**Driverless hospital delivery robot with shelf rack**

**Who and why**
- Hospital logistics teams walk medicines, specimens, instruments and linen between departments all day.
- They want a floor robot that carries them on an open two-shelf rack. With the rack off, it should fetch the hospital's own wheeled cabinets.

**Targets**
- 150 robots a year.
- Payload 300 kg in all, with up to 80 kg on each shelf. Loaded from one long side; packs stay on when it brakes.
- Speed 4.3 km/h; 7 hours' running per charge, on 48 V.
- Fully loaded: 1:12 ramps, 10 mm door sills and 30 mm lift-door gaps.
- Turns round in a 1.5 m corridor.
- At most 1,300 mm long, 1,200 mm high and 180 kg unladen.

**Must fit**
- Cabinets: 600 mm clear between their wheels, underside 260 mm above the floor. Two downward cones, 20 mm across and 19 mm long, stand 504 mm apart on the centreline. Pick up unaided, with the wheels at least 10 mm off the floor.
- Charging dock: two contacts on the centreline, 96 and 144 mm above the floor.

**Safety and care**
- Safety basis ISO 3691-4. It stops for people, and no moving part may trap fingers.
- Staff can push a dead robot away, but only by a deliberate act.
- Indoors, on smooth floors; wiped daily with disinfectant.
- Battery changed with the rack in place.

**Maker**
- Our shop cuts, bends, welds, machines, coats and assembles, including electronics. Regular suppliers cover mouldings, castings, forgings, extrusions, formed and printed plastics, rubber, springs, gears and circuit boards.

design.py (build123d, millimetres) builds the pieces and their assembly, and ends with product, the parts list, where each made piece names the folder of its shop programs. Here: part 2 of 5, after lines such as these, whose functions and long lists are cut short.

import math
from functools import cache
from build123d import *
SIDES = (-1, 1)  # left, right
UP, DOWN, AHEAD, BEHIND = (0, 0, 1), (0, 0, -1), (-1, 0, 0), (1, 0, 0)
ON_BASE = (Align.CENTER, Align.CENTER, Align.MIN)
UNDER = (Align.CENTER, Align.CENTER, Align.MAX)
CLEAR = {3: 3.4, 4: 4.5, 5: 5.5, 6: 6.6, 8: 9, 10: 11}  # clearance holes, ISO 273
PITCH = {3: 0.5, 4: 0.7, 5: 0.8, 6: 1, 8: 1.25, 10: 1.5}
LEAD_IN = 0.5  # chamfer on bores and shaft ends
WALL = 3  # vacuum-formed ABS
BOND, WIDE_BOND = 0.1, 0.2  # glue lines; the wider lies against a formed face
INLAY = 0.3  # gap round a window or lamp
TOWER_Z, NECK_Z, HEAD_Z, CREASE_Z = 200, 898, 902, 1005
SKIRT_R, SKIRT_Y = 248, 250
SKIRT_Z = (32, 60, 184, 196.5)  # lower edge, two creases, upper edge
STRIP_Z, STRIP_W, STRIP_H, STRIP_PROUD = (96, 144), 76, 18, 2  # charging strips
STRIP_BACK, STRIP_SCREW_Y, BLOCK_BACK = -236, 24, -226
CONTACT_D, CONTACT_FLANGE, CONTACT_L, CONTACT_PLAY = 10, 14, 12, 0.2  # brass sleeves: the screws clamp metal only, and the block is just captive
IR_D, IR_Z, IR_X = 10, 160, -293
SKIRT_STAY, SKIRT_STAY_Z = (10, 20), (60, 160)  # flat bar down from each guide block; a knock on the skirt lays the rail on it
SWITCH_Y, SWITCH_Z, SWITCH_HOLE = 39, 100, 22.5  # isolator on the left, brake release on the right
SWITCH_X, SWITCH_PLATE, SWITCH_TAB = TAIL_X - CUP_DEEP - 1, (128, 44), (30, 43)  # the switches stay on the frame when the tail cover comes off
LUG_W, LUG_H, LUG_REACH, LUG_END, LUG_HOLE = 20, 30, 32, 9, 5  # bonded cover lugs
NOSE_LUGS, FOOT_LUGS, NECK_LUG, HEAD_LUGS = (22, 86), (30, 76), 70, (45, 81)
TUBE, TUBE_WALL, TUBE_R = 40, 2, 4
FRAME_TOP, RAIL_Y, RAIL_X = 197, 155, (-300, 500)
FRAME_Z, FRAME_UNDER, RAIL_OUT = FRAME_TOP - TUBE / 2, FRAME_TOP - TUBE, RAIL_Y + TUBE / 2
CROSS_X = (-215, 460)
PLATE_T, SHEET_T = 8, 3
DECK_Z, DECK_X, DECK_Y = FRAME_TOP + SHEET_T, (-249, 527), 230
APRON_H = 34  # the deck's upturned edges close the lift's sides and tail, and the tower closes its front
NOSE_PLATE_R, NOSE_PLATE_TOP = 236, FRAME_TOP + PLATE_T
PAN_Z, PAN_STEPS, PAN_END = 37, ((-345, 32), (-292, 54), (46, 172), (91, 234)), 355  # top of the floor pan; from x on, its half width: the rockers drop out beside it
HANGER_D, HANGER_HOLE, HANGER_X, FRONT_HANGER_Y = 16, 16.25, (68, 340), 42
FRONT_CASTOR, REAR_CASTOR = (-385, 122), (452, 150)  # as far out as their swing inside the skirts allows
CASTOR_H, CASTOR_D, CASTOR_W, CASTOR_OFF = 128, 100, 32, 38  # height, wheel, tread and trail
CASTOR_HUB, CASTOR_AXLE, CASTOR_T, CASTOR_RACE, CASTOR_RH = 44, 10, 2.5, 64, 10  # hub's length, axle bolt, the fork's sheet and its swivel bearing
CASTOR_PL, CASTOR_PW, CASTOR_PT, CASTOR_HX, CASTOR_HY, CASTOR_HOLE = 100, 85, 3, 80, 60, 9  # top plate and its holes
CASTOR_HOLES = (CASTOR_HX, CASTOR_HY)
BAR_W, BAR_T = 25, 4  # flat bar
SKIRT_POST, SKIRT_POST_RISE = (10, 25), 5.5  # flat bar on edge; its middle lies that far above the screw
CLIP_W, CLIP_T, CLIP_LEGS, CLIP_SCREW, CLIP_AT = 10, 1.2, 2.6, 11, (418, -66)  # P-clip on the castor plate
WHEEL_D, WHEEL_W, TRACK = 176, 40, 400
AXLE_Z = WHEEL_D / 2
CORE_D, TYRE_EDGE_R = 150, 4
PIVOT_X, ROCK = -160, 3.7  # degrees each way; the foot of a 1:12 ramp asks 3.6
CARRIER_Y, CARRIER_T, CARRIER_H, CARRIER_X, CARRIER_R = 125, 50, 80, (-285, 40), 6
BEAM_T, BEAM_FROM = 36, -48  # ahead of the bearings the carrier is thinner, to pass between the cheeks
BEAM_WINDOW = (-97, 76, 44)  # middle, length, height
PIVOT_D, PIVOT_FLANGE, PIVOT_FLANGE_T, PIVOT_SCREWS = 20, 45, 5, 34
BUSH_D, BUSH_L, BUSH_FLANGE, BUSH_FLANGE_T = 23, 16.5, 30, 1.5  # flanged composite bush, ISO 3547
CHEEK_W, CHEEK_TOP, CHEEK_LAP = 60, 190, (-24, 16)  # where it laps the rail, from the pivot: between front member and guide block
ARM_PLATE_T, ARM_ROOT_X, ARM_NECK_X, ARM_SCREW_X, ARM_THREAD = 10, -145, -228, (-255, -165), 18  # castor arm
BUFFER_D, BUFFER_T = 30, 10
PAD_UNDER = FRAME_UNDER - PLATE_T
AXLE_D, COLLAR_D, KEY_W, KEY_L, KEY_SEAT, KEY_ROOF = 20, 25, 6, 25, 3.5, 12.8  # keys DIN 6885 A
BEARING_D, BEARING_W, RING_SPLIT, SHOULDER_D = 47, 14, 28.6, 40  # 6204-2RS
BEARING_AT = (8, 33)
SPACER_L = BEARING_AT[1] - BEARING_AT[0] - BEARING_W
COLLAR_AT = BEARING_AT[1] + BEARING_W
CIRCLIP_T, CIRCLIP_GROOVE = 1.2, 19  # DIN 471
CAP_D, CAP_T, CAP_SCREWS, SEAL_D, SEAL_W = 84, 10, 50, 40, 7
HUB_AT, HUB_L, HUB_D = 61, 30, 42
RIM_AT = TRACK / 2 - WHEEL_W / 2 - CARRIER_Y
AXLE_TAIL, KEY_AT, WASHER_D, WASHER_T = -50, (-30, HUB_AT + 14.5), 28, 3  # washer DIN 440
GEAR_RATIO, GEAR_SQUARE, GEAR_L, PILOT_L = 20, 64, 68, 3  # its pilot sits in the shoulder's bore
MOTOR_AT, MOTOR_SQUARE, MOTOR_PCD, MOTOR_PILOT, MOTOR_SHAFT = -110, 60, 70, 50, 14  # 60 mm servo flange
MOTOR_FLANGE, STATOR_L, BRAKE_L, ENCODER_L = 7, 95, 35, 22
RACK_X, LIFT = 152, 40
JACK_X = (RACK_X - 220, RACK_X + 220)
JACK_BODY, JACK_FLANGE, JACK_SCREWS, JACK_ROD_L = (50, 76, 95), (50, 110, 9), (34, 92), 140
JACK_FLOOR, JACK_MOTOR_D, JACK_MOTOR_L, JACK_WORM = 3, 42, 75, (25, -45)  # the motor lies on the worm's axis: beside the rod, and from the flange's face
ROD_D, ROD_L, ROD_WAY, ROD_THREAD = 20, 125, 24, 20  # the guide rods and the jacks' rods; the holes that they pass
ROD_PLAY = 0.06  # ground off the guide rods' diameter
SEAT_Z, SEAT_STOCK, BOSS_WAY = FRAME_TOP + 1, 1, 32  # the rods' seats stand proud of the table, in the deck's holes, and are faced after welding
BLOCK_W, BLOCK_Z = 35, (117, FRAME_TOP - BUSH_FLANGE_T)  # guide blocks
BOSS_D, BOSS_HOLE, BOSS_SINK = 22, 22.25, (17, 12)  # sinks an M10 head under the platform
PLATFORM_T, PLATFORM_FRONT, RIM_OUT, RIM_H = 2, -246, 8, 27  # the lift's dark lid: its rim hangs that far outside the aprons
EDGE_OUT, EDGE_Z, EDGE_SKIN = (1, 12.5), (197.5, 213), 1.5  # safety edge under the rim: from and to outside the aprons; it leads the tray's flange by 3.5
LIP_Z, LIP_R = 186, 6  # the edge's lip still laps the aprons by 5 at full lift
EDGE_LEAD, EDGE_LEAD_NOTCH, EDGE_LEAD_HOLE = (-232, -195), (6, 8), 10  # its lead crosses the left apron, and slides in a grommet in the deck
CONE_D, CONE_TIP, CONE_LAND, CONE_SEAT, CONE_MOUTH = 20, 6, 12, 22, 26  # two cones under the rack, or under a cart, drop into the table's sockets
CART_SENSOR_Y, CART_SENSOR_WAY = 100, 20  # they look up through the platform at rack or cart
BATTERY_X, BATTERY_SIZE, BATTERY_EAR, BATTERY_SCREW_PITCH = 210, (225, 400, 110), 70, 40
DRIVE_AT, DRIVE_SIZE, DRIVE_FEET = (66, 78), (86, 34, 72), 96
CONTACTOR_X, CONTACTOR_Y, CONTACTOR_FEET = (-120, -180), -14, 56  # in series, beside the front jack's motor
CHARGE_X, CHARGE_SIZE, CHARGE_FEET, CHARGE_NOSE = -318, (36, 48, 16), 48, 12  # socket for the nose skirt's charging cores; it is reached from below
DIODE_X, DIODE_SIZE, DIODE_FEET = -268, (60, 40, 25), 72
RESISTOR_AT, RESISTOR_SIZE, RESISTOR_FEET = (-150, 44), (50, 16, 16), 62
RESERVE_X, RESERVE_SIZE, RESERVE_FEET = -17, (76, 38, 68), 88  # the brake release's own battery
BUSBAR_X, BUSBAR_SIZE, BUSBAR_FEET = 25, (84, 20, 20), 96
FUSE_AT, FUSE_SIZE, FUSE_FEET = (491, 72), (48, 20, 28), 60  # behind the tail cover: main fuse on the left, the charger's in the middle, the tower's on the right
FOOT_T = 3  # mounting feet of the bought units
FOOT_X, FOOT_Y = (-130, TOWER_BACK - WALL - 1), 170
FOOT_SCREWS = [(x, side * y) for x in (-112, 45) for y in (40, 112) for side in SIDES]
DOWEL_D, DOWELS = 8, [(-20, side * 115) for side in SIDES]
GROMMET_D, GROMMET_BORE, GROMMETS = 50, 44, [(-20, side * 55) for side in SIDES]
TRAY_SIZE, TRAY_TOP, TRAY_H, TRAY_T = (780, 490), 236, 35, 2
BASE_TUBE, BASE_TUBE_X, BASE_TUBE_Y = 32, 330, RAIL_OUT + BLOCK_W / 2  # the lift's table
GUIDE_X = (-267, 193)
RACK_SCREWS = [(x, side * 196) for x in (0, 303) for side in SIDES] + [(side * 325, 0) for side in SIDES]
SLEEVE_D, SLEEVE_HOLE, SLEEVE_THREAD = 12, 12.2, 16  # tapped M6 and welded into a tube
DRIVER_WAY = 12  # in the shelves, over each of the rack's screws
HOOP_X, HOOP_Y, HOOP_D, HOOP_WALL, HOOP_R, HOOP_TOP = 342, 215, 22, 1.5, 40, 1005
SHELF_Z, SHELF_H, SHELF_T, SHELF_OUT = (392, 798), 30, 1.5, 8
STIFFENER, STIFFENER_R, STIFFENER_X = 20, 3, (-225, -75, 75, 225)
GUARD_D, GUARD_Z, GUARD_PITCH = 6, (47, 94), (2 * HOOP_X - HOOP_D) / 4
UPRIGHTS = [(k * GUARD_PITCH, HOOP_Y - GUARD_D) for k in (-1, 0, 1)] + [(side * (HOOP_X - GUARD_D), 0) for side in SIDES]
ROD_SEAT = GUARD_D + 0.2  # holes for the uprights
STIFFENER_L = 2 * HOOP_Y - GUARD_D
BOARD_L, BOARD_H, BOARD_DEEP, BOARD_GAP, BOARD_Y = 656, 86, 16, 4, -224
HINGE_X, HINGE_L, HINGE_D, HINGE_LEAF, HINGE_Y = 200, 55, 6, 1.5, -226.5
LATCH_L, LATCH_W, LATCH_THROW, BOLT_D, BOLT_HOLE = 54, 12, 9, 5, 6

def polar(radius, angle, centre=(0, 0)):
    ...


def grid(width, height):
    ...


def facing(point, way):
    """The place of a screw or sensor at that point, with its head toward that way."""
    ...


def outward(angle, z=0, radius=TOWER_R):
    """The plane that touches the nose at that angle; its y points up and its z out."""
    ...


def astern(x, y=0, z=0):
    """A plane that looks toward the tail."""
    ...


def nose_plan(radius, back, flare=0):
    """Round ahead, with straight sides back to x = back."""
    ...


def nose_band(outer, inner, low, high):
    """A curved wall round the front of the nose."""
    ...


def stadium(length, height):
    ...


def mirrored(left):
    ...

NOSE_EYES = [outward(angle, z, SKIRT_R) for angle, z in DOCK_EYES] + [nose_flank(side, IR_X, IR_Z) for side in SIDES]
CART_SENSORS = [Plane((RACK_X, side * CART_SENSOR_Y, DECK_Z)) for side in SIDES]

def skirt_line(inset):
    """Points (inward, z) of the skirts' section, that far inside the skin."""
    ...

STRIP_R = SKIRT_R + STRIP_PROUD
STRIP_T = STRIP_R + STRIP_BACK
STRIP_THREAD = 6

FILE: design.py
def make_charging_strip():
    """Its flat back lies on z = 0."""
    with BuildPart() as strip:
        extrude(stadium(STRIP_W, STRIP_H), amount=STRIP_T + 1)
        with Locations((0, 0, STRIP_T - STRIP_R)):
            Cylinder(STRIP_R, 2 * STRIP_H, rotation=(90, 0, 0), mode=Mode.INTERSECT)
        with GridLocations(2 * STRIP_SCREW_Y, 0, 2, 1):
            Hole(2.5, STRIP_THREAD + 1.5)  # M5
            Hole(2.1, STRIP_THREAD + 3.5)
    return strip.part


def make_contact_block():
    """Insulates and holds the charging strips"""
    with BuildPart() as block:
        with BuildSketch(outward(0, sum(STRIP_Z) / 2, -BLOCK_BACK)):
            RectangleRounded(STRIP_W + 20, STRIP_Z[1] - STRIP_Z[0] + STRIP_H + 14, 8)
        extrude(amount=30)
        add(nose_band(SKIRT_R - WALL - BOND, 0, SKIRT_Z[0], SKIRT_Z[3]), mode=Mode.INTERSECT)
        for z in STRIP_Z:
            extrude(outward(0, z, -STRIP_BACK) * stadium(STRIP_W + 2 * INLAY, STRIP_H + 2 * INLAY), amount=20, mode=Mode.SUBTRACT)
            with Locations(outward(0, z, -BLOCK_BACK)):
                with GridLocations(2 * STRIP_SCREW_Y, 0, 2, 1):
                    Hole(CONTACT_D / 2 + INLAY, 15)
        with Locations(*NOSE_EYES[:3]):
            Hole(IR_D / 2 + 3, 30)
    return block.part


CONTACT_NECK = BLOCK_BACK - STRIP_BACK + CONTACT_PLAY
CONTACT_OUTSIDE = [(CONTACT_D / 2 - LEAD_IN, 0), (CONTACT_D / 2, LEAD_IN), (CONTACT_D / 2, CONTACT_NECK), (CONTACT_FLANGE / 2, CONTACT_NECK), (CONTACT_FLANGE / 2, CONTACT_L)]


def make_contact_sleeve():
    """Stands on a charging strip's back, and carries its current through the block"""
    return turned([(CLEAR[5] / 2, 0), *CONTACT_OUTSIDE, (CLEAR[5] / 2, CONTACT_L)])


def lug_section():
    """Seen along the cover; the screw stands on x = 0, and the cover lies toward +x."""
    end, bevel = LUG_REACH - WIDE_BOND, FRAME_TOP - skirt_line(WALL)[2][1]
    return [(-LUG_END, 0), (-LUG_END, -LUG_H), (end, -LUG_H), (end, -bevel), (end - bevel, 0)]


def make_cover_lug():
    """Bonded inside a cover"""
    with BuildPart() as lug:
        with BuildSketch(Plane.XZ):
            with BuildLine():
                Polyline(*lug_section(), close=True)
            make_face()
        extrude(amount=LUG_W / 2, both=True)
        Hole(LUG_HOLE / 2)
    return lug.part


def lug_place(skin, z, way=UP):
    """A lug behind that plane of a cover's skin, its seat at height z and looking that way."""
    at = skin.origin - skin.z_dir * (WALL + LUG_REACH)
    return Plane((at.X, at.Y, z), x_dir=skin.z_dir, z_dir=way).location


NOSE_SKIRT_LUGS = [lug_place(outward(side * angle, 0, SKIRT_R), FRAME_TOP) for angle in NOSE_LUGS for side in SIDES]
SHELL_FOOT_LUGS = [lug_place(outward(side * angle), NOSE_PLATE_TOP, DOWN) for angle in FOOT_LUGS for side in SIDES]
SHELL_NECK_LUGS = [lug_place(outward(side * NECK_LUG), NECK_Z) for side in SIDES]
HEAD_BAND_LUGS = [lug_place(outward(side * angle), HEAD_Z, DOWN) for angle in HEAD_LUGS for side in SIDES]


def spots(places):
    return [(place.position.X, place.position.Y) for place in places]


# ---------------------------------------------------------------- rack


def flange(edge, way, length, t, leg, fold=DOWN, ears=0):
    """A flange bent square, inner radius t. edge: the middle of the flat's edge, on the outside of the bend; way: outward from there; ears: how far its ends stand past the bend."""
    section = Plane(edge, x_dir=way, z_dir=Vector(fold).cross(Vector(way)))
    with BuildPart() as bent:
        with BuildSketch(section):
            with Locations((0, -2 * t)):
                Circle(2 * t)
                Circle(t, mode=Mode.SUBTRACT)
                Rectangle(3 * t, 3 * t, align=(Align.MIN, Align.MIN), mode=Mode.INTERSECT)
        extrude(amount=length / 2, both=True)
        with BuildSketch(section):
            with Locations((t, -2 * t)):
                Rectangle(t, leg - 2 * t, align=(Align.MIN, Align.MAX))
        extrude(amount=length / 2 + ears, both=True)
    return bent.part


def box_tube(size, wall, radius, length):
    """Square tube along x, about its middle."""
    with BuildPart() as tube:
        with BuildSketch(Plane.YZ):
            RectangleRounded(size, size, radius)
            RectangleRounded(size - 2 * wall, size - 2 * wall, radius - wall, mode=Mode.SUBTRACT)
        extrude(amount=length / 2, both=True)
    return tube.part


def make_rack_tray():
    """Open toward the tower, where the platform runs on under it."""
    length, width = (size - 4 * TRAY_T for size in TRAY_SIZE)
    with BuildPart() as tray:
        with Locations((-TRAY_T, 0)):
            Box(length + 2 * TRAY_T, width, TRAY_T, align=UNDER)
        add(flange((length / 2, 0, 0), BEHIND, width, TRAY_T, TRAY_H))
        for side in SIDES:
            add(flange((0, side * width / 2, 0), (0, side, 0), length, TRAY_T, TRAY_H, ears=2 * TRAY_T))
        with Locations(*RACK_SCREWS):
            Hole(CLEAR[6] / 2)
        with Locations(*UPRIGHTS):
            Hole(ROD_SEAT / 2)
    return tray.part


CONE_L = CONE_LAND + (CONE_D - CONE_TIP) / 2
CONE_OUTSIDE = [(CONE_TIP / 2, -CONE_L), (CONE_D / 2, -CONE_LAND), (CONE_D / 2, 0)]


def make_locating_cone():
    """Its point finds a socket that stands 10 off, and its straight land takes the braking"""
    return turned([(0, -CONE_L), *CONE_OUTSIDE, (0, 0)])


TABLE_TOP = DECK_Z + BASE_TUBE
RUNNER_L, BEARER_L, JACK_BEARER_L = 2 * BASE_TUBE_X - BASE_TUBE, 2 * (DECK_Y - 2 * SHEET_T - 2), 2 * BASE_TUBE_Y - BASE_TUBE
GUIDES = [(RACK_X + x, side * BASE_TUBE_Y) for x in GUIDE_X for side in SIDES]
JACKS = [(x, 0) for x in JACK_X]
CART_SOCKETS = [(x + side * BASE_TUBE, 0) for x, side in zip(JACK_X, SIDES)]
RUNNER_HOLES = [(SLEEVE_HOLE, (x, y - BASE_TUBE_Y)) for x, y in RACK_SCREWS if y > 0] + [(BOSS_HOLE, (x, 0)) for x in GUIDE_X]
BEARER_HOLES = [(SLEEVE_HOLE, (0, BASE_TUBE_X - RACK_SCREWS[-1][0]))]
JACK_BEARER_HOLES = [(BOSS_HOLE, (0, 0))]


def make_lift_platform():
    """Carries the rack, or a cart. Its top lies on z = 0, and its front rim runs between the aprons, close behind the tower."""
    bend = 2 * PLATFORM_T
    front, back, wide = PLATFORM_FRONT + bend, DECK_X[1] + RIM_OUT - bend, DECK_Y + RIM_OUT - bend
    with BuildPart() as platform:
        with Locations(((front + back) / 2, 0)):
            Box(back - front, 2 * wide, PLATFORM_T, align=UNDER)
        with Locations(*((RACK_X + x, y) for x, y in RACK_SCREWS)):
            Hole(CLEAR[6] / 2)
        with Locations(*GUIDES, *JACKS):
            Hole(BOSS_SINK[0] / 2 + 0.5)
        with Locations(*CART_SOCKETS):
            Hole(CONE_MOUTH / 2 + 1)
        with Locations(*spots(plane.location for plane in CART_SENSORS)):
            Hole(CART_SENSOR_WAY / 2)
        add(flange((front, 0, 0), AHEAD, 2 * (DECK_Y - SHEET_T - 2), PLATFORM_T, RIM_H))
        add(flange((back, 0, 0), BEHIND, 2 * wide, PLATFORM_T, RIM_H))
        for side in SIDES:
            add(flange(((front + back) / 2, side * wide, 0), (0, side, 0), back - front, PLATFORM_T, RIM_H, ears=bend))
    return platform.part


def round_aprons(inner, outer, radius=0, start=PLATFORM_FRONT):
    """A band along both sides and the tail, between two distances outside the aprons."""
    with BuildSketch() as band:
        for out, corner, mode in ((outer, radius, Mode.ADD), (inner, radius + inner - outer, Mode.SUBTRACT)):
            with BuildSketch(mode=mode) as plan:
                with Locations((start, 0)):
                    Rectangle(DECK_X[1] + out - start, 2 * (DECK_Y + out), align=(Align.MIN, Align.CENTER))
                if corner > 0:
                    fillet(plan.vertices().group_by(Axis.X)[-1], corner)
    return band.sketch


def make_lift_edge():
    """A mitred rubber frame on the platform's rim. Whatever lies under the rim or the tray meets it first."""
    (inner, outer), (low, high), rim = EDGE_OUT, EDGE_Z, TABLE_TOP + PLATFORM_T - RIM_H
    with BuildPart() as edge:
        extrude(Plane.XY.offset(low) * round_aprons(inner, outer, 3), amount=high - low)
        extrude(Plane.XY.offset(LIP_Z) * round_aprons(inner, inner + EDGE_SKIN, LIP_R), amount=low - LIP_Z)  # lip
        extrude(Plane.XY.offset(rim) * round_aprons(RIM_OUT - PLATFORM_T - BOND, RIM_OUT + BOND), amount=high - rim, mode=Mode.SUBTRACT)  # groove
        chamber = round_aprons(inner + EDGE_SKIN, outer - EDGE_SKIN, start=PLATFORM_FRONT + EDGE_SKIN)
        extrude(Plane.XY.offset(low + EDGE_SKIN) * chamber, amount=rim - low - 2 * EDGE_SKIN, mode=Mode.SUBTRACT)  # switching chamber
    return edge.part


def make_cart_socket():
    with BuildPart() as block:
        Box(BASE_TUBE, BASE_TUBE, BASE_TUBE, align=UNDER)
        CounterSinkHole(CONE_SEAT / 2, CONE_MOUTH / 2, counter_sink_angle=90)
    return block.part


def table_tube(length, holes):
    """A tube of the lift's table, drilled through for sleeves and bosses"""
    with BuildPart() as tube:
        add(box_tube(BASE_TUBE, TUBE_WALL, TUBE_R, length))
        for diameter, at in holes:
            with Locations(at):
                Hole(diameter / 2)
    return tube.part


def make_rack_runner():
    """Lengthwise; turned over it serves the other side."""
    return table_tube(RUNNER_L, RUNNER_HOLES)


def make_rack_bearer():
    """Across, beneath a hoop."""
    return table_tube(BEARER_L, BEARER_HOLES)


def make_jack_bearer():
    return table_tube(JACK_BEARER_L, JACK_BEARER_HOLES)


def make_tapped_sleeve():
    with BuildPart() as piece:
        Cylinder(SLEEVE_D / 2, BASE_TUBE, align=UNDER)
        tapped(6, SLEEVE_THREAD)
    return piece.part


BOSS_L = TABLE_TOP - SEAT_Z
BOSS_INSIDE = [(BOSS_SINK[0] / 2, BOSS_L), (BOSS_SINK[0] / 2, BOSS_L - BOSS_SINK[1]), (CLEAR[10] / 2, BOSS_L - BOSS_SINK[1]), (CLEAR[10] / 2, 0)]


def make_table_boss():
    """Stands on a rod. All six seats are faced in one plane after welding; each rod finds its place in the screw's clearance, and is tightened in its bushes"""
    return turned([(BOSS_D / 2, 0), (BOSS_D / 2, BOSS_L), *BOSS_INSIDE])


def turned(profile):
    """A round piece from its half section: points (radius, z)."""
    with BuildPart() as piece:
        with BuildSketch(Plane.XZ):
            with BuildLine():
                Polyline(*profile, close=True)
            make_face()
        revolve(axis=Axis.Z)
    return piece.part


BOLT_Z = [z + GUARD_Z[1] for z in SHELF_Z]


@cache
def make_front_hoop():
    height = HOOP_TOP - TRAY_TOP
    with BuildPart() as hoop:
        with BuildLine(Plane.YZ):
            FilletPolyline((-HOOP_Y, 0), (-HOOP_Y, height), (HOOP_Y, height), (HOOP_Y, 0), radius=HOOP_R)
        with BuildSketch():
            with Locations((0, -HOOP_Y)):
                Circle(HOOP_D / 2)
                Circle(HOOP_D / 2 - HOOP_WALL, mode=Mode.SUBTRACT)
        sweep()
        with Locations(*(astern(HOOP_D / 2, -HOOP_Y, z - TRAY_TOP) for z in BOLT_Z)):
            Hole(BOLT_HOLE / 2, HOOP_D / 4)  # for the boards' bolts
    return hoop.part


def make_rear_hoop():
    return mirrored(make_front_hoop())


def make_shelf():
    x, y = HOOP_X + SHELF_OUT - 2 * SHELF_T, HOOP_Y + SHELF_OUT - 2 * SHELF_T
    short = HOOP_D / 2 - 1  # the bends end at the posts, and the flanges reach round to be welded to them
    with BuildPart() as shelf:
        Box(2 * x, 2 * y, SHELF_T, align=UNDER)
        with Locations(*grid(2 * HOOP_X, 2 * HOOP_Y)):
            Hole(math.hypot(short, SHELF_OUT - 2 * SHELF_T))
        with Locations(*UPRIGHTS):
            Hole(ROD_SEAT / 2)
        with Locations(*RACK_SCREWS):
            Hole(DRIVER_WAY / 2)
        for side in SIDES:
            add(flange((side * x, 0, 0), (side, 0, 0), 2 * (HOOP_Y - short), SHELF_T, SHELF_H, ears=1))
            add(flange((0, side * y, 0), (0, side, 0), 2 * (HOOP_X - short), SHELF_T, SHELF_H, ears=1))
    return shelf.part


def make_shelf_stiffener():
    return box_tube(STIFFENER, SHELF_T, STIFFENER_R, STIFFENER_L)


def guard_rod(length):
    with BuildPart() as rod:
        Cylinder(GUARD_D / 2, length)
    return rod.part


LONG_ROD_L, END_ROD_L, UPRIGHT_L = 2 * HOOP_X - HOOP_D, 2 * HOOP_Y - HOOP_D, BAR_W + SHELF_T + GUARD_Z[1] + GUARD_D / 2
TALL_ROD_Z = (TRAY_TOP - 1.5, SHELF_Z[0] + GUARD_Z[1] + GUARD_D / 2)
TALL_ROD_L = TALL_ROD_Z[1] - TALL_ROD_Z[0]


def flat_bar(length):
    with BuildPart() as bar:
        Box(length, BAR_W, BAR_T)
    return bar.part


def make_long_shelf_rail():
    """On edge behind the shelf's flange, from post to post; one more closes the tray's loading side"""
    return flat_bar(LONG_ROD_L)


def make_end_shelf_rail():
    return flat_bar(END_ROD_L)


def make_long_guard_rod():
    return guard_rod(LONG_ROD_L)


def make_end_guard_rod():
    return guard_rod(END_ROD_L)


def make_guard_upright():
    return guard_rod(UPRIGHT_L)


def make_tall_upright():
    """Its foot stands in a hole in the tray; it backs the tray's rod and the lower shelf's"""
    return guard_rod(TALL_ROD_L)


def make_side_board():
    """Its outer face lies on z = 0, its top edge toward +y."""
    height = BOARD_H - 4 * SHELF_T
    with BuildPart() as board:
        Box(BOARD_L, height, SHELF_T, align=UNDER)
        for side in SIDES:
            add(flange((0, side * height / 2, 0), (0, side, 0), BOARD_L, SHELF_T, BOARD_DEEP))
    return board.part


def hinge_leaf(knuckles, z):
    """One leaf of a weld-on hinge about the x axis, with those of its five knuckles."""
    pitch, reach = HINGE_L / 5, BOARD_Y + BOARD_DEEP - HINGE_Y
    with BuildPart() as leaf:
        with Locations((0, HINGE_D / 2 + 0.3, z)):
            Box(HINGE_L, reach - HINGE_D / 2 - 0.3, HINGE_LEAF, align=(Align.CENTER, Align.MIN, Align.CENTER))
        for k in knuckles:
            with Locations((k * pitch, 0, 0)):
                Cylinder(HINGE_D / 2, pitch - 0.2, rotation=(0, 90, 0))
            with Locations((k * pitch, HINGE_D / 2, z)):
                Box(pitch - 0.2, 3, HINGE_LEAF)
    return leaf.part


def make_hinge_fixed_leaf():
    with BuildPart() as leaf:
        add(hinge_leaf((-2, 0, 2), (HINGE_LEAF - BOARD_GAP) / 2))
        Cylinder(1.5, HINGE_L - 1, rotation=(0, 90, 0))  # pin
    return leaf.part


def make_hinge_moving_leaf():
    with BuildPart() as leaf:
        add(hinge_leaf((-1, 1), (BOARD_GAP - HINGE_LEAF) / 2))
        Cylinder(1.55, HINGE_L, rotation=(0, 90, 0), mode=Mode.SUBTRACT)
    return leaf.part


LATCH_AXIS = GUARD_Z[1] - BOARD_GAP - BOARD_H  # above the board
LATCH_KNOB, KNOB_D = -32, 4


def make_latch_case():
    """The bolt shoots along +x from x = 0."""
    with BuildPart() as case:
        with Locations((-LATCH_L / 2, 0, -LATCH_AXIS)):
            Box(LATCH_L, LATCH_W, 1.2, align=ON_BASE)
        with Locations((-LATCH_L / 2, 0, 0)):
            Cylinder(BOLT_D / 2 + 1.2, LATCH_L, rotation=(0, 90, 0))
            Cylinder(BOLT_D / 2 + 0.05, LATCH_L, rotation=(0, 90, 0), mode=Mode.SUBTRACT)
        with BuildSketch():
            with Locations((LATCH_KNOB - LATCH_THROW / 2, 0)):
                Rectangle(LATCH_THROW + KNOB_D, KNOB_D + 0.2)  # its ends stop the knob
        extrude(amount=BOLT_D, mode=Mode.SUBTRACT)
    return case.part

def make_latch_bolt():
    with BuildPart() as bolt:
        with Locations(Plane.YZ.offset(LATCH_THROW - 1)):
            Cylinder(BOLT_D / 2, LATCH_L - 4, align=UNDER)
        chamfer(bolt.edges().filter_by(GeomType.CIRCLE), LEAD_IN)
        with Locations((LATCH_KNOB, 0, 0)):
            Cylinder(KNOB_D / 2, 10, align=ON_BASE)
    return bolt.part


def wrapped_pack(length, width, height, radius):
    with BuildPart() as pack:
        Box(length, width, height, align=ON_BASE)
        fillet(pack.edges().filter_by(Axis.Z), radius + 10)
        fillet(pack.edges().group_by(Axis.Z)[-1], radius)
        fillet(pack.edges().group_by(Axis.Z)[0], 25)
    return pack.part


def make_linen_pack():
    return wrapped_pack(345, 320, 185, 95)


def make_instrument_pack():
    return wrapped_pack(270, 330, 135, 45)




def tapped(d, depth):
    """A blind tapped hole at the current places."""
    Hole(d / 2, depth)
    Hole(round(d - PITCH[d], 1) / 2, depth + 3 * PITCH[d])


RAIL_L, RAIL_MIDDLE, CROSS_L = RAIL_X[1] - RAIL_X[0], sum(RAIL_X) / 2, 2 * RAIL_Y - TUBE
CASTOR_POST_L = FRAME_UNDER - CASTOR_H - PLATE_T
HANGERS = [(CROSS_X[0], side * FRONT_HANGER_Y) for side in SIDES] + [(x, side * RAIL_Y) for x in HANGER_X for side in SIDES]
HANGER_L, END_THREAD = FRAME_TOP - PAN_Z, 18
CLINCH_HOLE, VENT_HOLE = {4: 5.4}, 4
BATTERY_SCREW_X = [BATTERY_X + side * BATTERY_SCREW_PITCH / 2 for side in SIDES]


def make_frame_rail():
    with BuildPart() as rail:
        add(box_tube(TUBE, TUBE_WALL, TUBE_R, RAIL_L))
        with Locations(*((x - RAIL_MIDDLE, 0) for x in HANGER_X)):
            Hole(HANGER_HOLE / 2)
        with Locations(*(facing((x - RAIL_MIDDLE, -TUBE / 2, 0), (0, -1, 0)) for x in BATTERY_SCREW_X)):
            Hole(SLEEVE_HOLE / 2, TUBE / 2)  # the left rail has the battery's sleeves in these
    return rail.part


def vented_tube(length):
    """Welded shut at both ends, so one wall has a vent."""
    with BuildPart() as tube:
        add(box_tube(TUBE, TUBE_WALL, TUBE_R, length))
        with Locations(facing((0, 0, -TUBE / 2), DOWN)):
            Hole(VENT_HOLE / 2, TUBE / 2)
    return tube.part


def make_cross_member():
    return vented_tube(CROSS_L)


def make_front_member():
    with BuildPart() as member:
        add(make_cross_member())
        with Locations(*pair(2 * FRONT_HANGER_Y)):
            Hole(HANGER_HOLE / 2)
    return member.part


def make_jack_member():
    with BuildPart() as member:
        add(box_tube(TUBE, TUBE_WALL, TUBE_R, CROSS_L))
        Hole(ROD_WAY / 2)
    return member.part


def make_jack_pad():
    with BuildPart() as pad:
        with BuildSketch():
            RectangleRounded(*JACK_FLANGE[:2], 4)
        extrude(amount=PLATE_T)
        Hole(ROD_WAY / 2)
        with GridLocations(*JACK_SCREWS, 2, 2):
            Hole(3)  # M6
    return pad.part


BLOCK_L = BLOCK_Z[1] - BLOCK_Z[0]


def make_guide_block():
    with BuildPart() as block:
        Box(BLOCK_W, BLOCK_W, BLOCK_L, align=ON_BASE)
        with Locations((0, 0, BLOCK_L), facing((0, 0, 0), DOWN)):
            counterbore(BUSH_D, BLOCK_L)
    return block.part


def make_pivot_cheek():
    """About the pivot, with +x toward the tail and +y up."""
    r, under, top = CHEEK_W / 2, FRAME_UNDER - AXLE_Z, CHEEK_TOP - AXLE_Z
    with BuildPart() as cheek:
        with BuildSketch():
            Circle(r)
            Polygon((-r, 0), (r, 0), (CHEEK_LAP[1], under), (CHEEK_LAP[1], top), (CHEEK_LAP[0], top), (CHEEK_LAP[0], under), align=None)
        extrude(amount=PLATE_T)
        Hole(PIVOT_D / 2)
        with Locations(*pair(PIVOT_SCREWS)):
            Hole(2.5)  # M5
    return cheek.part


def make_castor_post():
    return vented_tube(CASTOR_POST_L)


SKIRT_POST_L, SKIRT_THREAD = SKIRT_Y - WALL - RAIL_OUT, 12


def make_skirt_post():
    """Reaches from the frame to a cover; the screw enters at z = 0, and +y is up."""
    with BuildPart() as post:
        with Locations((0, SKIRT_POST_RISE)):
            Box(*SKIRT_POST, SKIRT_POST_L, align=UNDER)
        tapped(5, SKIRT_THREAD)
    return post.part


SKIRT_STAY_L = SKIRT_STAY_Z[1] - SKIRT_STAY_Z[0]


def make_skirt_stay():
    with BuildPart() as stay:
        Box(*SKIRT_STAY, SKIRT_STAY_L, align=ON_BASE)
    return stay.part


def make_switch_bracket():
    """Its face lies on z = 0, and its tab, toward +y, is welded under the castor plate."""
    width, height = SWITCH_PLATE
    with BuildPart() as bracket:
        with BuildSketch():
            RectangleRounded(width, height, 4)
        extrude(amount=-SHEET_T)
        with Locations(*pair(2 * SWITCH_Y)):
            Hole(SWITCH_HOLE / 2)
        add(flange((0, height / 2, 0), (0, 1, 0), SWITCH_TAB[0], SHEET_T, SWITCH_TAB[1]))
    return bracket.part


def make_battery_guide():
    return flat_bar(BATTERY_SIZE[1])


def feet(places, *xs):
    return [place * Pos(x, 0, FOOT_T) for place in places for x in xs]


def pair(distance):
    return [(side * distance / 2, 0) for side in SIDES]


def crosswise(x, y=0, z=PAN_Z):
    return Pos(x, y, z) * Rot(0, 0, 90)


CASTOR_PLATE_TOP = CASTOR_H + PLATE_T
FUSES = [crosswise(FUSE_AT[0], k * FUSE_AT[1], CASTOR_PLATE_TOP) for k in (-1, 0, 1)]
FUSE_SCREWS = feet(FUSES, -FUSE_FEET / 2, FUSE_FEET / 2)
CLIP = Pos(*CLIP_AT, CASTOR_PLATE_TOP) * Rot(0, 0, -90)
PLATE_CASTOR_HOLES = [(x, side * REAR_CASTOR[1] + y) for side in SIDES for x, y in grid(*CASTOR_HOLES)]
PLATE_GEAR_HOLES = [(x - REAR_CASTOR[0], y) for x, y in spots(FUSE_SCREWS + [CLIP * Pos(CLIP_SCREW, 0)])]


def make_castor_plate():
    with BuildPart() as plate:
        with BuildSketch():
            RectangleRounded(CASTOR_PL + 4, 2 * REAR_CASTOR[1] + CASTOR_PW + 4, 8)
        extrude(amount=PLATE_T)
        with Locations(*PLATE_CASTOR_HOLES):
            Hole(4)  # M8
        with Locations(*PLATE_GEAR_HOLES):
            Hole(2)  # M4
    return plate.part


def make_wheel_pad():
    with BuildPart() as pad:
        with BuildSketch():
            RectangleRounded(TUBE, TUBE, 4)
        extrude(amount=PLATE_T)
    return pad.part


def make_pan_hanger():
    """Passes through a rail: the floor pan hangs under it and the deck is screwed onto it."""
    with BuildPart() as hanger:
        Cylinder(HANGER_D / 2, HANGER_L, align=ON_BASE)
        with Locations((0, 0, 0), (0, 0, HANGER_L)):
            tapped(8, END_THREAD)
    return hanger.part


def make_nose_plate():
    with BuildPart() as plate:
        extrude(nose_plan(NOSE_PLATE_R, FOOT_X[1]), amount=PLATE_T)
        with Locations(*FOOT_SCREWS):
            Hole(4)  # M8
        with Locations(*DOWELS):
            Hole(DOWEL_D / 2)
        with Locations(*GROMMETS):
            Hole(GROMMET_D / 2 + 1)
        with Locations(*spots(NOSE_SKIRT_LUGS)):
            Hole(2)  # M4
        with Locations(*spots(SHELL_FOOT_LUGS)):
            Hole(CLEAR[4] / 2)
    return plate.part


def make_deck():
    back, wide = DECK_X[1] - 2 * SHEET_T, DECK_Y - 2 * SHEET_T
    with BuildPart() as deck:
        with Locations((DECK_X[0], 0)):
            Box(back - DECK_X[0], 2 * wide, SHEET_T, align=(Align.MIN, Align.CENTER, Align.MIN))
        with Locations(*HANGERS):
            Hole(CLEAR[8] / 2)
        with Locations(*JACKS, *GUIDES):
            Hole(BOSS_WAY / 2)
        with Locations(*spots(plane.location for plane in CART_SENSORS)):
            Hole(IR_D / 2)
        with Locations(EDGE_LEAD):
            Hole(EDGE_LEAD_HOLE / 2)
        add(flange((back, 0, 0), BEHIND, 2 * wide, SHEET_T, APRON_H, UP, ears=2))
        for side in SIDES:
            add(flange(((DECK_X[0] + back) / 2, side * wide, 0), (0, side, 0), back - DECK_X[0], SHEET_T, APRON_H, UP))
        with Locations((EDGE_LEAD[0], -DECK_Y, APRON_H)):
            Box(EDGE_LEAD_NOTCH[0], 4 * SHEET_T, EDGE_LEAD_NOTCH[1], align=UNDER, mode=Mode.SUBTRACT)
    return deck.part


def make_deck_grommet():
    seat, bore = EDGE_LEAD_HOLE / 2, EDGE_LEAD_HOLE / 2 - 2
    return turned([(bore, -2), (seat - 0.5, -2), (seat + 0.7, 0), (seat + 0.2, 0), (seat + 0.2, SHEET_T), (seat + 2, SHEET_T), (seat + 2, SHEET_T + 2), (bore, SHEET_T + 2)])


DRIVES = [crosswise(DRIVE_AT[0], side * DRIVE_AT[1]) for side in SIDES]
CONTACTORS = [crosswise(x, CONTACTOR_Y) for x in CONTACTOR_X]
DIODE, RESERVE, BUSBAR, RESISTOR = crosswise(DIODE_X), crosswise(RESERVE_X), crosswise(BUSBAR_X), Pos(*RESISTOR_AT, PAN_Z)
CHARGE_SOCKET = crosswise(CHARGE_X)
PAN_GEAR_SCREWS = [screw for places, apart in ((DRIVES, DRIVE_FEET), (CONTACTORS, CONTACTOR_FEET), ([DIODE], DIODE_FEET), ([RESERVE], RESERVE_FEET), ([BUSBAR], BUSBAR_FEET),
                                               ([RESISTOR], RESISTOR_FEET), ([CHARGE_SOCKET], CHARGE_FEET)) for screw in feet(places, -apart / 2, apart / 2)]


def make_floor_pan():
    with BuildPart() as pan:
        with BuildSketch() as outline:
            for x, half in PAN_STEPS:
                with Locations((x, 0)):
                    Rectangle(PAN_END - x, 2 * half, align=(Align.MIN, Align.CENTER))
            fillet(outline.vertices(), 4)
        extrude(amount=SHEET_T)
        with Locations(*HANGERS):
            Hole(CLEAR[8] / 2)
        with Locations(*spots(PAN_GEAR_SCREWS)):
            Hole(CLINCH_HOLE[4] / 2)
    return pan.part


def make_castor_top():
    with BuildPart() as plate:
        with Locations((0, 0, -CASTOR_PT / 2)):
            Box(CASTOR_PL, CASTOR_PW, CASTOR_PT)
        fillet(plate.edges().filter_by(Axis.Z), 2.5 * CASTOR_PT)
        with GridLocations(CASTOR_HX, CASTOR_HY, 2, 2):
            Hole(CASTOR_HOLE / 2)
        with Locations((0, 0, -CASTOR_PT)):  # upper ball race
            Cone(0.36 * CASTOR_RACE, 0.46 * CASTOR_RACE, 0.45 * CASTOR_RH, rotation=(180, 0, 0), align=(Align.CENTER, Align.CENTER, Align.MIN))
        floor = CASTOR_PT + CASTOR_RH + CASTOR_T
        with Locations((0, 0, -floor / 2 - 0.2)):  # king pin, riveted under the fork
            Cylinder(CASTOR_AXLE / 2 + 1, floor + 0.4 - CASTOR_PT)
        with Locations((0, 0, -floor - 0.2)):
            Cone(0.8 * CASTOR_AXLE + 1, 0.6 * CASTOR_AXLE, 0.3 * CASTOR_AXLE, rotation=(180, 0, 0), align=(Align.CENTER, Align.CENTER, Align.MIN))
        Cylinder(0.8 * CASTOR_AXLE, CASTOR_PT, mode=Mode.SUBTRACT)  # the pin's head lies sunk in the plate
    return plate.part


def make_castor_fork():
    """The wheel trails toward -x."""
    top, axle = -CASTOR_PT - CASTOR_RH, CASTOR_D / 2 - CASTOR_H
    with BuildPart() as fork:
        with BuildSketch(Plane.YZ):  # bent sheet: a crown and two legs
            with Locations((0, top - CASTOR_H)):
                RectangleRounded(CASTOR_HUB + 2 * CASTOR_T, 2 * CASTOR_H, 2.5 * CASTOR_T)
                RectangleRounded(CASTOR_HUB, 2 * CASTOR_H - 2 * CASTOR_T, 1.5 * CASTOR_T, mode=Mode.SUBTRACT)
        extrude(amount=2 * CASTOR_D, both=True)
        with BuildSketch(Plane.XZ):  # outline from the side
            with Locations((-CASTOR_OFF, axle)):
                Circle(1.3 * CASTOR_AXLE)
            with Locations((0, top - CASTOR_RH / 2)):
                Rectangle(CASTOR_RACE, CASTOR_RH)
            make_hull()
        extrude(amount=CASTOR_D, both=True, mode=Mode.INTERSECT)
        with Locations((0, 0, top)):  # lower ball race
            Cone(CASTOR_RACE / 2, 0.46 * CASTOR_RACE, 0.5 * CASTOR_RH, align=(Align.CENTER, Align.CENTER, Align.MIN))
        with Locations((0, 0, top)):
            Cylinder(CASTOR_AXLE / 2 + 1.1, 3 * CASTOR_RH, mode=Mode.SUBTRACT)
        with Locations(Location((-CASTOR_OFF, 0, axle), (90, 0, 0))):
            Cylinder(CASTOR_AXLE / 2, CASTOR_HUB + 2 * CASTOR_T + 1.6 * CASTOR_AXLE)
        for side in (-1, 1):  # bolt head and nut
            with BuildSketch(Plane((-CASTOR_OFF, side * (CASTOR_HUB / 2 + CASTOR_T), axle), (1, 0, 0), (0, side, 0))):
                RegularPolygon(0.8 * CASTOR_AXLE, 6, major_radius=False)
            extrude(amount=0.65 * CASTOR_AXLE)
    return fork.part


def make_castor_wheel():
    """Its tread is crowned, so that it swivels easily under the full load."""
    with BuildPart() as wheel:
        with Locations(Location((-CASTOR_OFF, 0, CASTOR_D / 2 - CASTOR_H), (90, 0, 0))):
            Sphere(CASTOR_D / 2)
            Cylinder(CASTOR_D, CASTOR_W, mode=Mode.INTERSECT)
        fillet(wheel.faces().filter_by(GeomType.PLANE).edges(), 0.1 * CASTOR_W)
        for side in (-1, 1):
            with Locations(Location((-CASTOR_OFF, side * CASTOR_W / 2, CASTOR_D / 2 - CASTOR_H), (90, 0, 0))):
                Cylinder(0.38 * CASTOR_D, 0.06 * CASTOR_W, mode=Mode.SUBTRACT)  # the rim lies in from the tread
                Cylinder(0.33 * CASTOR_D, 0.6 * CASTOR_W, mode=Mode.SUBTRACT)
        with Locations(Location((-CASTOR_OFF, 0, CASTOR_D / 2 - CASTOR_H), (90, 0, 0))):
            Cylinder(0.9 * CASTOR_AXLE + 2, CASTOR_HUB - 0.4)
            Cylinder(CASTOR_AXLE / 2 + 0.1, 2 * CASTOR_HUB, mode=Mode.SUBTRACT)
    return wheel.part



AXLES = {side: Plane((0, side * CARRIER_Y, AXLE_Z), x_dir=BEHIND, z_dir=(0, side, 0)).location for side in SIDES}
CARRIERS = {side: Pos(0, side * CARRIER_Y, AXLE_Z) * Rot(90 - 90 * side, 0, 0) for side in SIDES}
MOTOR = Plane((MOTOR_AT, 0, -GEAR_L / 2), x_dir=UP, z_dir=BEHIND).location  # in the axle's coordinates
MOTOR_SCREWS = [polar(MOTOR_PCD / 2, 45 + 90 * k) for k in range(4)]
BEAM_Y = RAIL_Y - CARRIER_Y  # the beam's middle, under the rail's
BEAM_FACES = (BEAM_Y - BEAM_T / 2, BEAM_Y + BEAM_T / 2)
ARM_TOP = CASTOR_H + ARM_PLATE_T


def buffer_x(face, under, way):
    """Of a buffer under that height, whose far edge a face of the rocker reaches at the end of its swing; way: 1 behind the pivot, -1 ahead."""
    rock = math.radians(ROCK)
    return PIVOT_X + way * (((under - BUFFER_T - AXLE_Z) * math.cos(rock) - (face - AXLE_Z)) / math.sin(rock) - BUFFER_D / 2)


BUFFERS = [(buffer_x(AXLE_Z + CARRIER_H / 2, PAD_UNDER, 1), PAD_UNDER), (buffer_x(ARM_TOP, FRAME_UNDER, -1), FRAME_UNDER)]


def carrier_outline():
    with BuildSketch() as outline:
        with Locations((sum(CARRIER_X) / 2, 0)):
            RectangleRounded(CARRIER_X[1] - CARRIER_X[0], CARRIER_H, CARRIER_R)
    return outline.sketch


def counterbore(diameter, depth):
    """A bore with its lead-in, going down from the current places."""
    Cylinder(diameter / 2, depth, align=UNDER, mode=Mode.SUBTRACT)
    Cone(diameter / 2, diameter / 2 + LEAD_IN, LEAD_IN, align=UNDER, mode=Mode.SUBTRACT)


def make_wheel_carrier():
    """The rocker. The axle runs along y, from the inner face at y = 0; turned over it serves the other side."""
    with BuildPart() as carrier:
        extrude(Plane.XZ * carrier_outline(), amount=-CARRIER_T)
        for y, away in zip(BEAM_FACES, (Align.MAX, Align.MIN)):
            with Locations((BEAM_FROM, y)):
                Box(2 * -CARRIER_X[0], CARRIER_T, 2 * CARRIER_H, align=(Align.MAX, away, Align.CENTER), mode=Mode.SUBTRACT)
        extrude(Plane.XZ * Pos(BEAM_WINDOW[0], 0) * stadium(*BEAM_WINDOW[1:]), amount=-CARRIER_T, mode=Mode.SUBTRACT)
        with Locations(facing((0, CARRIER_T, 0), (0, 1, 0))):
            counterbore(BEARING_D, CARRIER_T - BEARING_AT[0])
            Hole(SHOULDER_D / 2)
            with GridLocations(CAP_SCREWS, CAP_SCREWS, 2, 2):
                Hole(CLEAR[6] / 2)
        with Locations(facing((0, 0, 0), (0, -1, 0))):
            counterbore(SHOULDER_D, PILOT_L)
        with Locations(*(facing((PIVOT_X, y, 0), (0, way, 0)) for y, way in zip(BEAM_FACES, SIDES))):
            counterbore(BUSH_D, BEAM_T)
        with Locations(*(facing((x, BEAM_Y, way * CARRIER_H / 2), (0, 0, way)) for x in ARM_SCREW_X for way in SIDES)):
            tapped(8, ARM_THREAD)
    return carrier.part


ARM_CASTOR_HOLES = [(FRONT_CASTOR[0] + x, FRONT_CASTOR[1] + y) for x, y in grid(*CASTOR_HOLES)]


def make_castor_arm():
    """Lies on the right rocker; turned over it serves the left."""
    front, back = (FRONT_CASTOR[0] + side * (CASTOR_PL / 2 + 2) for side in SIDES)
    inner, beam, outer = FRONT_CASTOR[1] - CASTOR_PW / 2, RAIL_Y - BEAM_T / 2, RAIL_Y + BEAM_T / 2
    with BuildPart() as arm:
        with BuildSketch() as outline:
            Polygon((front, inner), (back, inner), (ARM_NECK_X, beam), (ARM_ROOT_X, beam), (ARM_ROOT_X, outer), (back, outer), (front, inner + CASTOR_PW), align=None)
            fillet(outline.vertices(), 8)
        extrude(amount=ARM_PLATE_T)
        with Locations(*ARM_CASTOR_HOLES):
            Hole(4)  # M8
        with Locations(*((x, RAIL_Y) for x in ARM_SCREW_X)):
            Hole(CLEAR[8] / 2)
    return arm.part


def make_flanged_bush():
    """Its flange stands on z = 0."""
    bore, under = (PIVOT_D + SLIP) / 2, BUSH_FLANGE_T - BUSH_L
    return turned([(bore, under), (BUSH_D / 2 - LEAD_IN, under), (BUSH_D / 2, under + 1), (BUSH_D / 2, 0), (BUSH_FLANGE / 2, 0), (BUSH_FLANGE / 2, BUSH_FLANGE_T), (bore, BUSH_FLANGE_T)])


SLIP = 0.03  # off the diameter of a shaft that is pushed in by hand
SEAT_R = (AXLE_D + 0.01) / 2  # k5, for the inner rings
AXLE_END = HUB_AT + HUB_L - 1
AXLE_INNER = [(AXLE_D / 2 - 1, AXLE_TAIL), ((AXLE_D - SLIP) / 2, AXLE_TAIL + 1), ((AXLE_D - SLIP) / 2, BEARING_AT[0] - CIRCLIP_T), (SEAT_R, BEARING_AT[0]),
              (SEAT_R, COLLAR_AT), (COLLAR_D / 2, COLLAR_AT)]
AXLE_OUTER = [(COLLAR_D / 2, HUB_AT - 1.5), (COLLAR_D / 2 - 0.75, HUB_AT), ((AXLE_D - SLIP) / 2, HUB_AT), ((AXLE_D - SLIP) / 2, AXLE_END - 1), (AXLE_D / 2 - 1, AXLE_END)]
GROOVE_L = CIRCLIP_T + 0.1
KEYSEAT_W = KEY_W - 0.03  # P9


def key_place(at):
    return Plane((AXLE_D / 2 - KEY_SEAT, 0, at), x_dir=UP, z_dir=BEHIND)


def make_axle():
    with BuildPart() as axle:
        add(turned([(0, AXLE_TAIL), *AXLE_INNER, *AXLE_OUTER, (0, AXLE_END)]))
        add(sleeve(AXLE_D + 2, CIRCLIP_GROOVE, GROOVE_L).moved(Pos(0, 0, BEARING_AT[0] - GROOVE_L)), mode=Mode.SUBTRACT)
        for at in KEY_AT:
            extrude(key_place(at) * stadium(KEY_L, KEYSEAT_W), amount=KEY_W, mode=Mode.SUBTRACT)
        with Locations((0, 0, AXLE_END)):
            tapped(8, END_THREAD)
    return axle.part


def sleeve(outer, inner, length):
    with BuildPart() as ring:
        Cylinder(outer / 2, length, align=ON_BASE)
        Hole(inner / 2)
    return ring.part


INNER_SPACER, OUTER_SPACER = (27, AXLE_D + 0.2), (BEARING_D - 0.1, SHOULDER_D)


def make_inner_spacer():
    return sleeve(*INNER_SPACER, SPACER_L)


def make_outer_spacer():
    return sleeve(*OUTER_SPACER, SPACER_L)


CAP_TOP, SPIGOT_R, CAP_BORE = CARRIER_T + CAP_T, (BEARING_D - 0.05) / 2, 32
CAP_BACK = [(SPIGOT_R - LEAD_IN, COLLAR_AT), (SPIGOT_R, COLLAR_AT + LEAD_IN), (SPIGOT_R, CARRIER_T), (CAP_D / 2, CARRIER_T)]
CAP_RELIEF = [(CAP_BORE / 2, COLLAR_AT + 2), (SHOULDER_D / 2, COLLAR_AT + 2), (SHOULDER_D / 2, COLLAR_AT)]
CAP_FRONT = [(CAP_D / 2, CAP_TOP - 1), (CAP_D / 2 - 1, CAP_TOP)]
SEAL_AT = CAP_TOP - SEAL_W - 0.5
CAP_SEAT = [(SEAL_D / 2 + LEAD_IN, CAP_TOP), (SEAL_D / 2, CAP_TOP - LEAD_IN), (SEAL_D / 2, SEAL_AT), (CAP_BORE / 2, SEAL_AT)]


def make_bearing_cap():
    with BuildPart() as cap:
        add(turned(CAP_BACK + CAP_FRONT + CAP_SEAT + CAP_RELIEF))
        with GridLocations(CAP_SCREWS, CAP_SCREWS, 2, 2):
            Hole(CLEAR[6] / 2, 2 * CAP_TOP)
    return cap.part


RIM_END, HUB_END, DISH_R, DISH_DEEP = RIM_AT + WHEEL_W, HUB_AT + HUB_L, CORE_D / 2 - 8, 16
CORE_INNER_FACE = [(DISH_R, RIM_AT), (DISH_R, RIM_AT + DISH_DEEP), (HUB_D / 2, RIM_AT + DISH_DEEP), (HUB_D / 2, HUB_AT)]
CORE_OUTER_FACE = [(WASHER_D / 2 + 4, HUB_END), (WASHER_D / 2 + 4, RIM_END)]


def make_wheel_core():
    with BuildPart() as core:
        bore = [(AXLE_D / 2 + LEAD_IN, HUB_AT), (AXLE_D / 2, HUB_AT + LEAD_IN), (AXLE_D / 2, HUB_END)]
        add(turned([(CORE_D / 2, RIM_AT), *CORE_INNER_FACE, *bore, *CORE_OUTER_FACE, (CORE_D / 2, RIM_END)]))
        Box(KEY_ROOF, KEY_W, 2 * RIM_END, align=(Align.MIN, Align.CENTER, Align.MIN), mode=Mode.SUBTRACT)
    return core.part


def make_tyre():
    with BuildPart() as tyre:
        with Locations((0, 0, RIM_AT)):
            Cylinder(WHEEL_D / 2, WHEEL_W, align=ON_BASE)
        fillet(tyre.edges().filter_by(GeomType.CIRCLE), TYRE_EDGE_R)
        Hole(CORE_D / 2, 2 * RIM_END)
    return tyre.part


def make_parallel_key():
    with BuildPart() as key:
        extrude(stadium(KEY_L, KEY_W), amount=KEY_W)
    return key.part


def make_circlip(groove):
    with BuildPart() as ring:
        with BuildSketch():
            with Locations((0, 0.5)):
                Circle(groove / 2 + 2.1)
            with Locations((0, -groove / 2 - 1)):
                RectangleRounded(11.6, 5, 1)
            Circle(groove / 2, mode=Mode.SUBTRACT)
            Rectangle(3.6, groove, align=(Align.CENTER, Align.MAX), mode=Mode.SUBTRACT)
        extrude(amount=CIRCLIP_T)
    return ring.part


def make_shaft_seal():
    lip, rim = COLLAR_D / 2, (SEAL_D + 0.2) / 2  # its rubber jacket is oversize
    return turned([(rim, 0), (rim, SEAL_W), (lip + 1.5, SEAL_W), (lip, 2), (lip + 1.5, 1), (lip + 3, SEAL_W - 1.5), (rim - 1.5, SEAL_W - 1.5), (rim - 1.5, 0)])


PIVOT_L, PIVOT_R = TUBE + 2 * PLATE_T + 2, (PIVOT_D - SLIP) / 2
PIVOT_OUTSIDE = [(PIVOT_R - 1, -PIVOT_L), (PIVOT_R, 2 - PIVOT_L), (PIVOT_R, 0), (PIVOT_FLANGE / 2, 0), (PIVOT_FLANGE / 2, PIVOT_FLANGE_T)]


def make_pivot_pin():
    with BuildPart() as pin:
        add(turned([(0, -PIVOT_L), *PIVOT_OUTSIDE, (0, PIVOT_FLANGE_T)]))
        with Locations(*pair(PIVOT_SCREWS)):
            Hole(CLEAR[5] / 2)
    return pin.part


def make_buffer():
    with BuildPart() as buffer:
        Cylinder(BUFFER_D / 2, BUFFER_T, align=ON_BASE)
    return buffer.part


def along_x(x, z):
    return Plane((x, 0, z), x_dir=UP, z_dir=BEHIND)


MOTOR_KEY, SET_SCREW_L = 5, 6
SET_SCREW = along_x(MOTOR_SHAFT / 2 + SET_SCREW_L, 18).location  # in the motor's coordinates


def gearbox_output(play=0):
    return turned([(0, 2 - GEAR_L - play), (15 + play, 2 - GEAR_L - play), (15 + play, -20 - play), (26 + play, -20 - play), (26 + play, -15 + play),
                   (15 + play, -15 + play), (15 + play, PILOT_L), (0, PILOT_L)])


def gearbox_input(play=0):
    """Along z from the motor's flange: keyed hub, planetary stage and bevel pinion."""
    end = -MOTOR_AT - 16
    return turned([(0, PILOT_L + 1 - 20 * play), (14 + play, PILOT_L + 1 - 20 * play), (14 + play, 34 - play), (24 + play, 34 - play), (24 + play, 62 + play),
                   (11 + play, 62 + play), (11 + play, end + 20 * play), (0, end + 20 * play)])


def make_gearbox_case():
    with BuildPart() as case:
        with BuildSketch():
            RectangleRounded(GEAR_SQUARE, GEAR_SQUARE, 4)
        extrude(amount=-GEAR_L)
        Cylinder(SHOULDER_D / 2 - 0.02, PILOT_L, align=ON_BASE)
        with BuildSketch(Plane(MOTOR)):
            RectangleRounded(MOTOR_SQUARE, MOTOR_SQUARE, 4)
        extrude(amount=-MOTOR_AT)
        add(gearbox_output(0.05), mode=Mode.SUBTRACT)
        add(gearbox_input(0.1).moved(MOTOR), mode=Mode.SUBTRACT)
        with GridLocations(CAP_SCREWS, CAP_SCREWS, 2, 2):
            Hole(3, 12)
        with Locations(MOTOR):
            Hole(MOTOR_PILOT / 2, PILOT_L + 0.5)
            with Locations(*MOTOR_SCREWS):
                Hole(2.5, 12)
        with Locations(MOTOR * SET_SCREW * Pos(0, 0, MOTOR_SQUARE / 2)):
            Hole(4, MOTOR_SQUARE / 2)  # the set screw's way
    return case.part


def make_gearbox_output():
    with BuildPart() as output:
        add(gearbox_output())
        Hole(AXLE_D / 2)
        Box(KEY_ROOF, KEY_W, 3 * GEAR_L, align=(Align.MIN, Align.CENTER, Align.CENTER), mode=Mode.SUBTRACT)
    return output.part


def make_gearbox_input():
    with BuildPart() as hub:
        add(gearbox_input())
        Hole(MOTOR_SHAFT / 2, 32)
        Box(MOTOR_KEY, MOTOR_SHAFT / 2 + 2.3, 32, align=(Align.CENTER, Align.MIN, Align.MIN), mode=Mode.SUBTRACT)
        with Locations(SET_SCREW):
            Hole(2.5, 7)
    return hub.part


MOTOR_ENDS = (-STATOR_L, -STATOR_L - BRAKE_L, -STATOR_L - BRAKE_L - ENCODER_L)
MOTOR_SOCKETS, SOCKET_OUT = (-25, -122, -141), 10  # power, brake, encoder
MOTOR_PLUG = (14, 16, 14)


def motor_section(front, back, room, socket_at):
    """A length of the motor's housing, with its room (diameter, from, to) and its keyed socket."""
    with BuildPart() as section:
        with BuildSketch(Plane.XY.offset(front)):
            Rectangle(MOTOR_SQUARE, MOTOR_SQUARE)
            with Locations(*grid(MOTOR_SQUARE, MOTOR_SQUARE)):
                RectangleRounded(21, 21, 5, mode=Mode.SUBTRACT)  # the flange screws' way
        extrude(amount=back - front)
        with Locations((0, 0, room[1])):
            Cylinder(room[0] / 2, room[1] - room[2], align=UNDER, mode=Mode.SUBTRACT)
        with Locations(along_x(MOTOR_SQUARE / 2, socket_at)):
            Box(14, 16, SOCKET_OUT, align=ON_BASE)
    return section.part


def make_motor_stator():
    with BuildPart() as stator:
        add(motor_section(0, MOTOR_ENDS[0], (32, -14, -84), MOTOR_SOCKETS[0]))
        with BuildSketch():
            RectangleRounded(MOTOR_SQUARE, MOTOR_SQUARE, 4)
        extrude(amount=-MOTOR_FLANGE)
        Cylinder(MOTOR_PILOT / 2 - 0.02, PILOT_L, align=ON_BASE)
        Hole(MOTOR_SHAFT / 2 + 0.05)
        with Locations(*MOTOR_SCREWS):
            Hole(CLEAR[5] / 2, MOTOR_FLANGE)
    return stator.part


def make_motor_brake():
    with BuildPart() as brake:
        add(motor_section(*MOTOR_ENDS[:2], (46, MOTOR_ENDS[0] - 4.8, MOTOR_ENDS[0] - 9.2), MOTOR_SOCKETS[1]))
        Hole(MOTOR_SHAFT / 2 + 0.05, 2 * STATOR_L)
    return brake.part


def make_motor_encoder():
    return motor_section(*MOTOR_ENDS[1:], (40, MOTOR_ENDS[1], MOTOR_ENDS[2] + 3), MOTOR_SOCKETS[2])


def make_motor_plug():
    """Right-angled; it stands on its socket, and its key and latch are inside"""
    with BuildPart() as plug:
        Box(*MOTOR_PLUG, align=ON_BASE)
        fillet(plug.edges().group_by(Axis.Z)[-1], 2)
    return plug.part


def make_motor_rotor():
    shaft = MOTOR_SHAFT / 2
    with BuildPart() as rotor:
        add(turned([(0, 30), (shaft - LEAD_IN, 30), (shaft, 30 - LEAD_IN), (shaft, MOTOR_ENDS[1] - 10), (0, MOTOR_ENDS[1] - 10)]))
        for radius, front, length in ((15.5, -14.1, 69.8), (22, MOTOR_ENDS[0] - 5, 4), (16, MOTOR_ENDS[1] - 8, 1)):  # magnets, brake disc, code disc
            with Locations((0, 0, front)):
                Cylinder(radius, length, align=UNDER)
        with Locations((0, 0, 8)):
            Box(MOTOR_KEY, shaft + 2, 20, align=(Align.CENTER, Align.MIN, Align.MIN))
    return rotor.part



ROD_R = (ROD_D - ROD_PLAY) / 2

ROD_OUTSIDE = [(ROD_R - 1, -ROD_L), (ROD_R, 2 - ROD_L), (ROD_R, -LEAD_IN), (ROD_R - LEAD_IN, 0)]


def make_guide_rod():
    with BuildPart() as rod:
        add(turned([(0, -ROD_L), *ROD_OUTSIDE, (0, 0)]))
        tapped(10, ROD_THREAD)
    return rod.part


def make_jack_case():
    """Worm gear, nut and controller in a housing that hangs by its flange; the motor stands out toward -x"""
    with BuildPart() as case:
        with BuildSketch():
            RectangleRounded(*JACK_FLANGE[:2], 4)
            with GridLocations(*JACK_SCREWS, 2, 2):
                Circle(CLEAR[6] / 2, mode=Mode.SUBTRACT)
        extrude(amount=-JACK_FLANGE[2])
        with BuildSketch():
            RectangleRounded(*JACK_BODY[:2], 4)
        extrude(amount=-JACK_BODY[2])
        with BuildSketch(Plane.YZ.offset(-JACK_BODY[0] / 2)):
            with Locations(JACK_WORM):
                Circle(JACK_MOTOR_D / 2)
        extrude(amount=-JACK_MOTOR_L)
        Hole(ROD_D / 2 + 0.05, JACK_BODY[2] - JACK_FLOOR)
    return case.part


def make_jack_rod():
    with BuildPart() as rod:
        Cylinder(ROD_D / 2, JACK_ROD_L, align=UNDER)
        chamfer(rod.edges().filter_by(GeomType.CIRCLE), LEAD_IN)
        Hole(5, ROD_THREAD)  # M10
    return rod.part


def footed(holes):
    """The mounting feet of a bought unit, with holes for M4."""
    with BuildPart() as plate:
        with BuildSketch():
            xs, ys = [x for x, _ in holes], [y for _, y in holes]
            with Locations(((min(xs) + max(xs)) / 2, 0)):
                RectangleRounded(max(xs) - min(xs) + 10, max(ys) - min(ys) + 16, 3)
            with Locations(*holes):
                Circle(CLEAR[4] / 2, mode=Mode.SUBTRACT)
        extrude(amount=FOOT_T)
    return plate.part


def finned_unit(size, holes):
    with BuildPart() as unit:
        add(footed(holes))
        Box(*size, align=ON_BASE)
        with Locations((0, 0, size[2])):
            with GridLocations(8, 0, int(size[0] / 16), 1):
                Box(4, size[1], 6, align=UNDER, mode=Mode.SUBTRACT)
    return unit.part


def boxed_unit(size, apart):
    with BuildPart() as unit:
        add(footed(pair(apart)))
        Box(*size, align=ON_BASE)
    return unit.part


def keyed_nose(size, length, play=0):
    """What a plug of that size puts into its socket, along -z; one corner is cut off as its key."""
    with BuildPart() as nose:
        with BuildSketch() as outline:
            Rectangle(size[0] - 6 + 2 * play, size[1] - 6 + 2 * play)
            chamfer(outline.vertices().group_by(Axis.X)[0].sort_by(Axis.Y)[0], 3)
        extrude(amount=-length)
    return nose.part


def keyed_plug(size, nose):
    """Its shoulder lies on z = 0; its contacts are inside"""
    with BuildPart() as plug:
        add(keyed_nose(size, nose))
        chamfer(plug.edges().group_by(Axis.Z)[0], 1)
        Box(*size, align=ON_BASE)
    return plug.part


CHARGE_PLUG = (CHARGE_SIZE[0], CHARGE_SIZE[2], CHARGE_SIZE[1] - CHARGE_NOSE)
BARB_AT, BARB_L, BARB_W, BARB_H = 7, 3, 8, 0.6  # the plug's latch
CHARGE_MOUTH = Plane((0, CHARGE_SIZE[1] / 2, CHARGE_SIZE[2] / 2), x_dir=(1, 0, 0), z_dir=(0, 1, 0)).location  # in the socket's coordinates
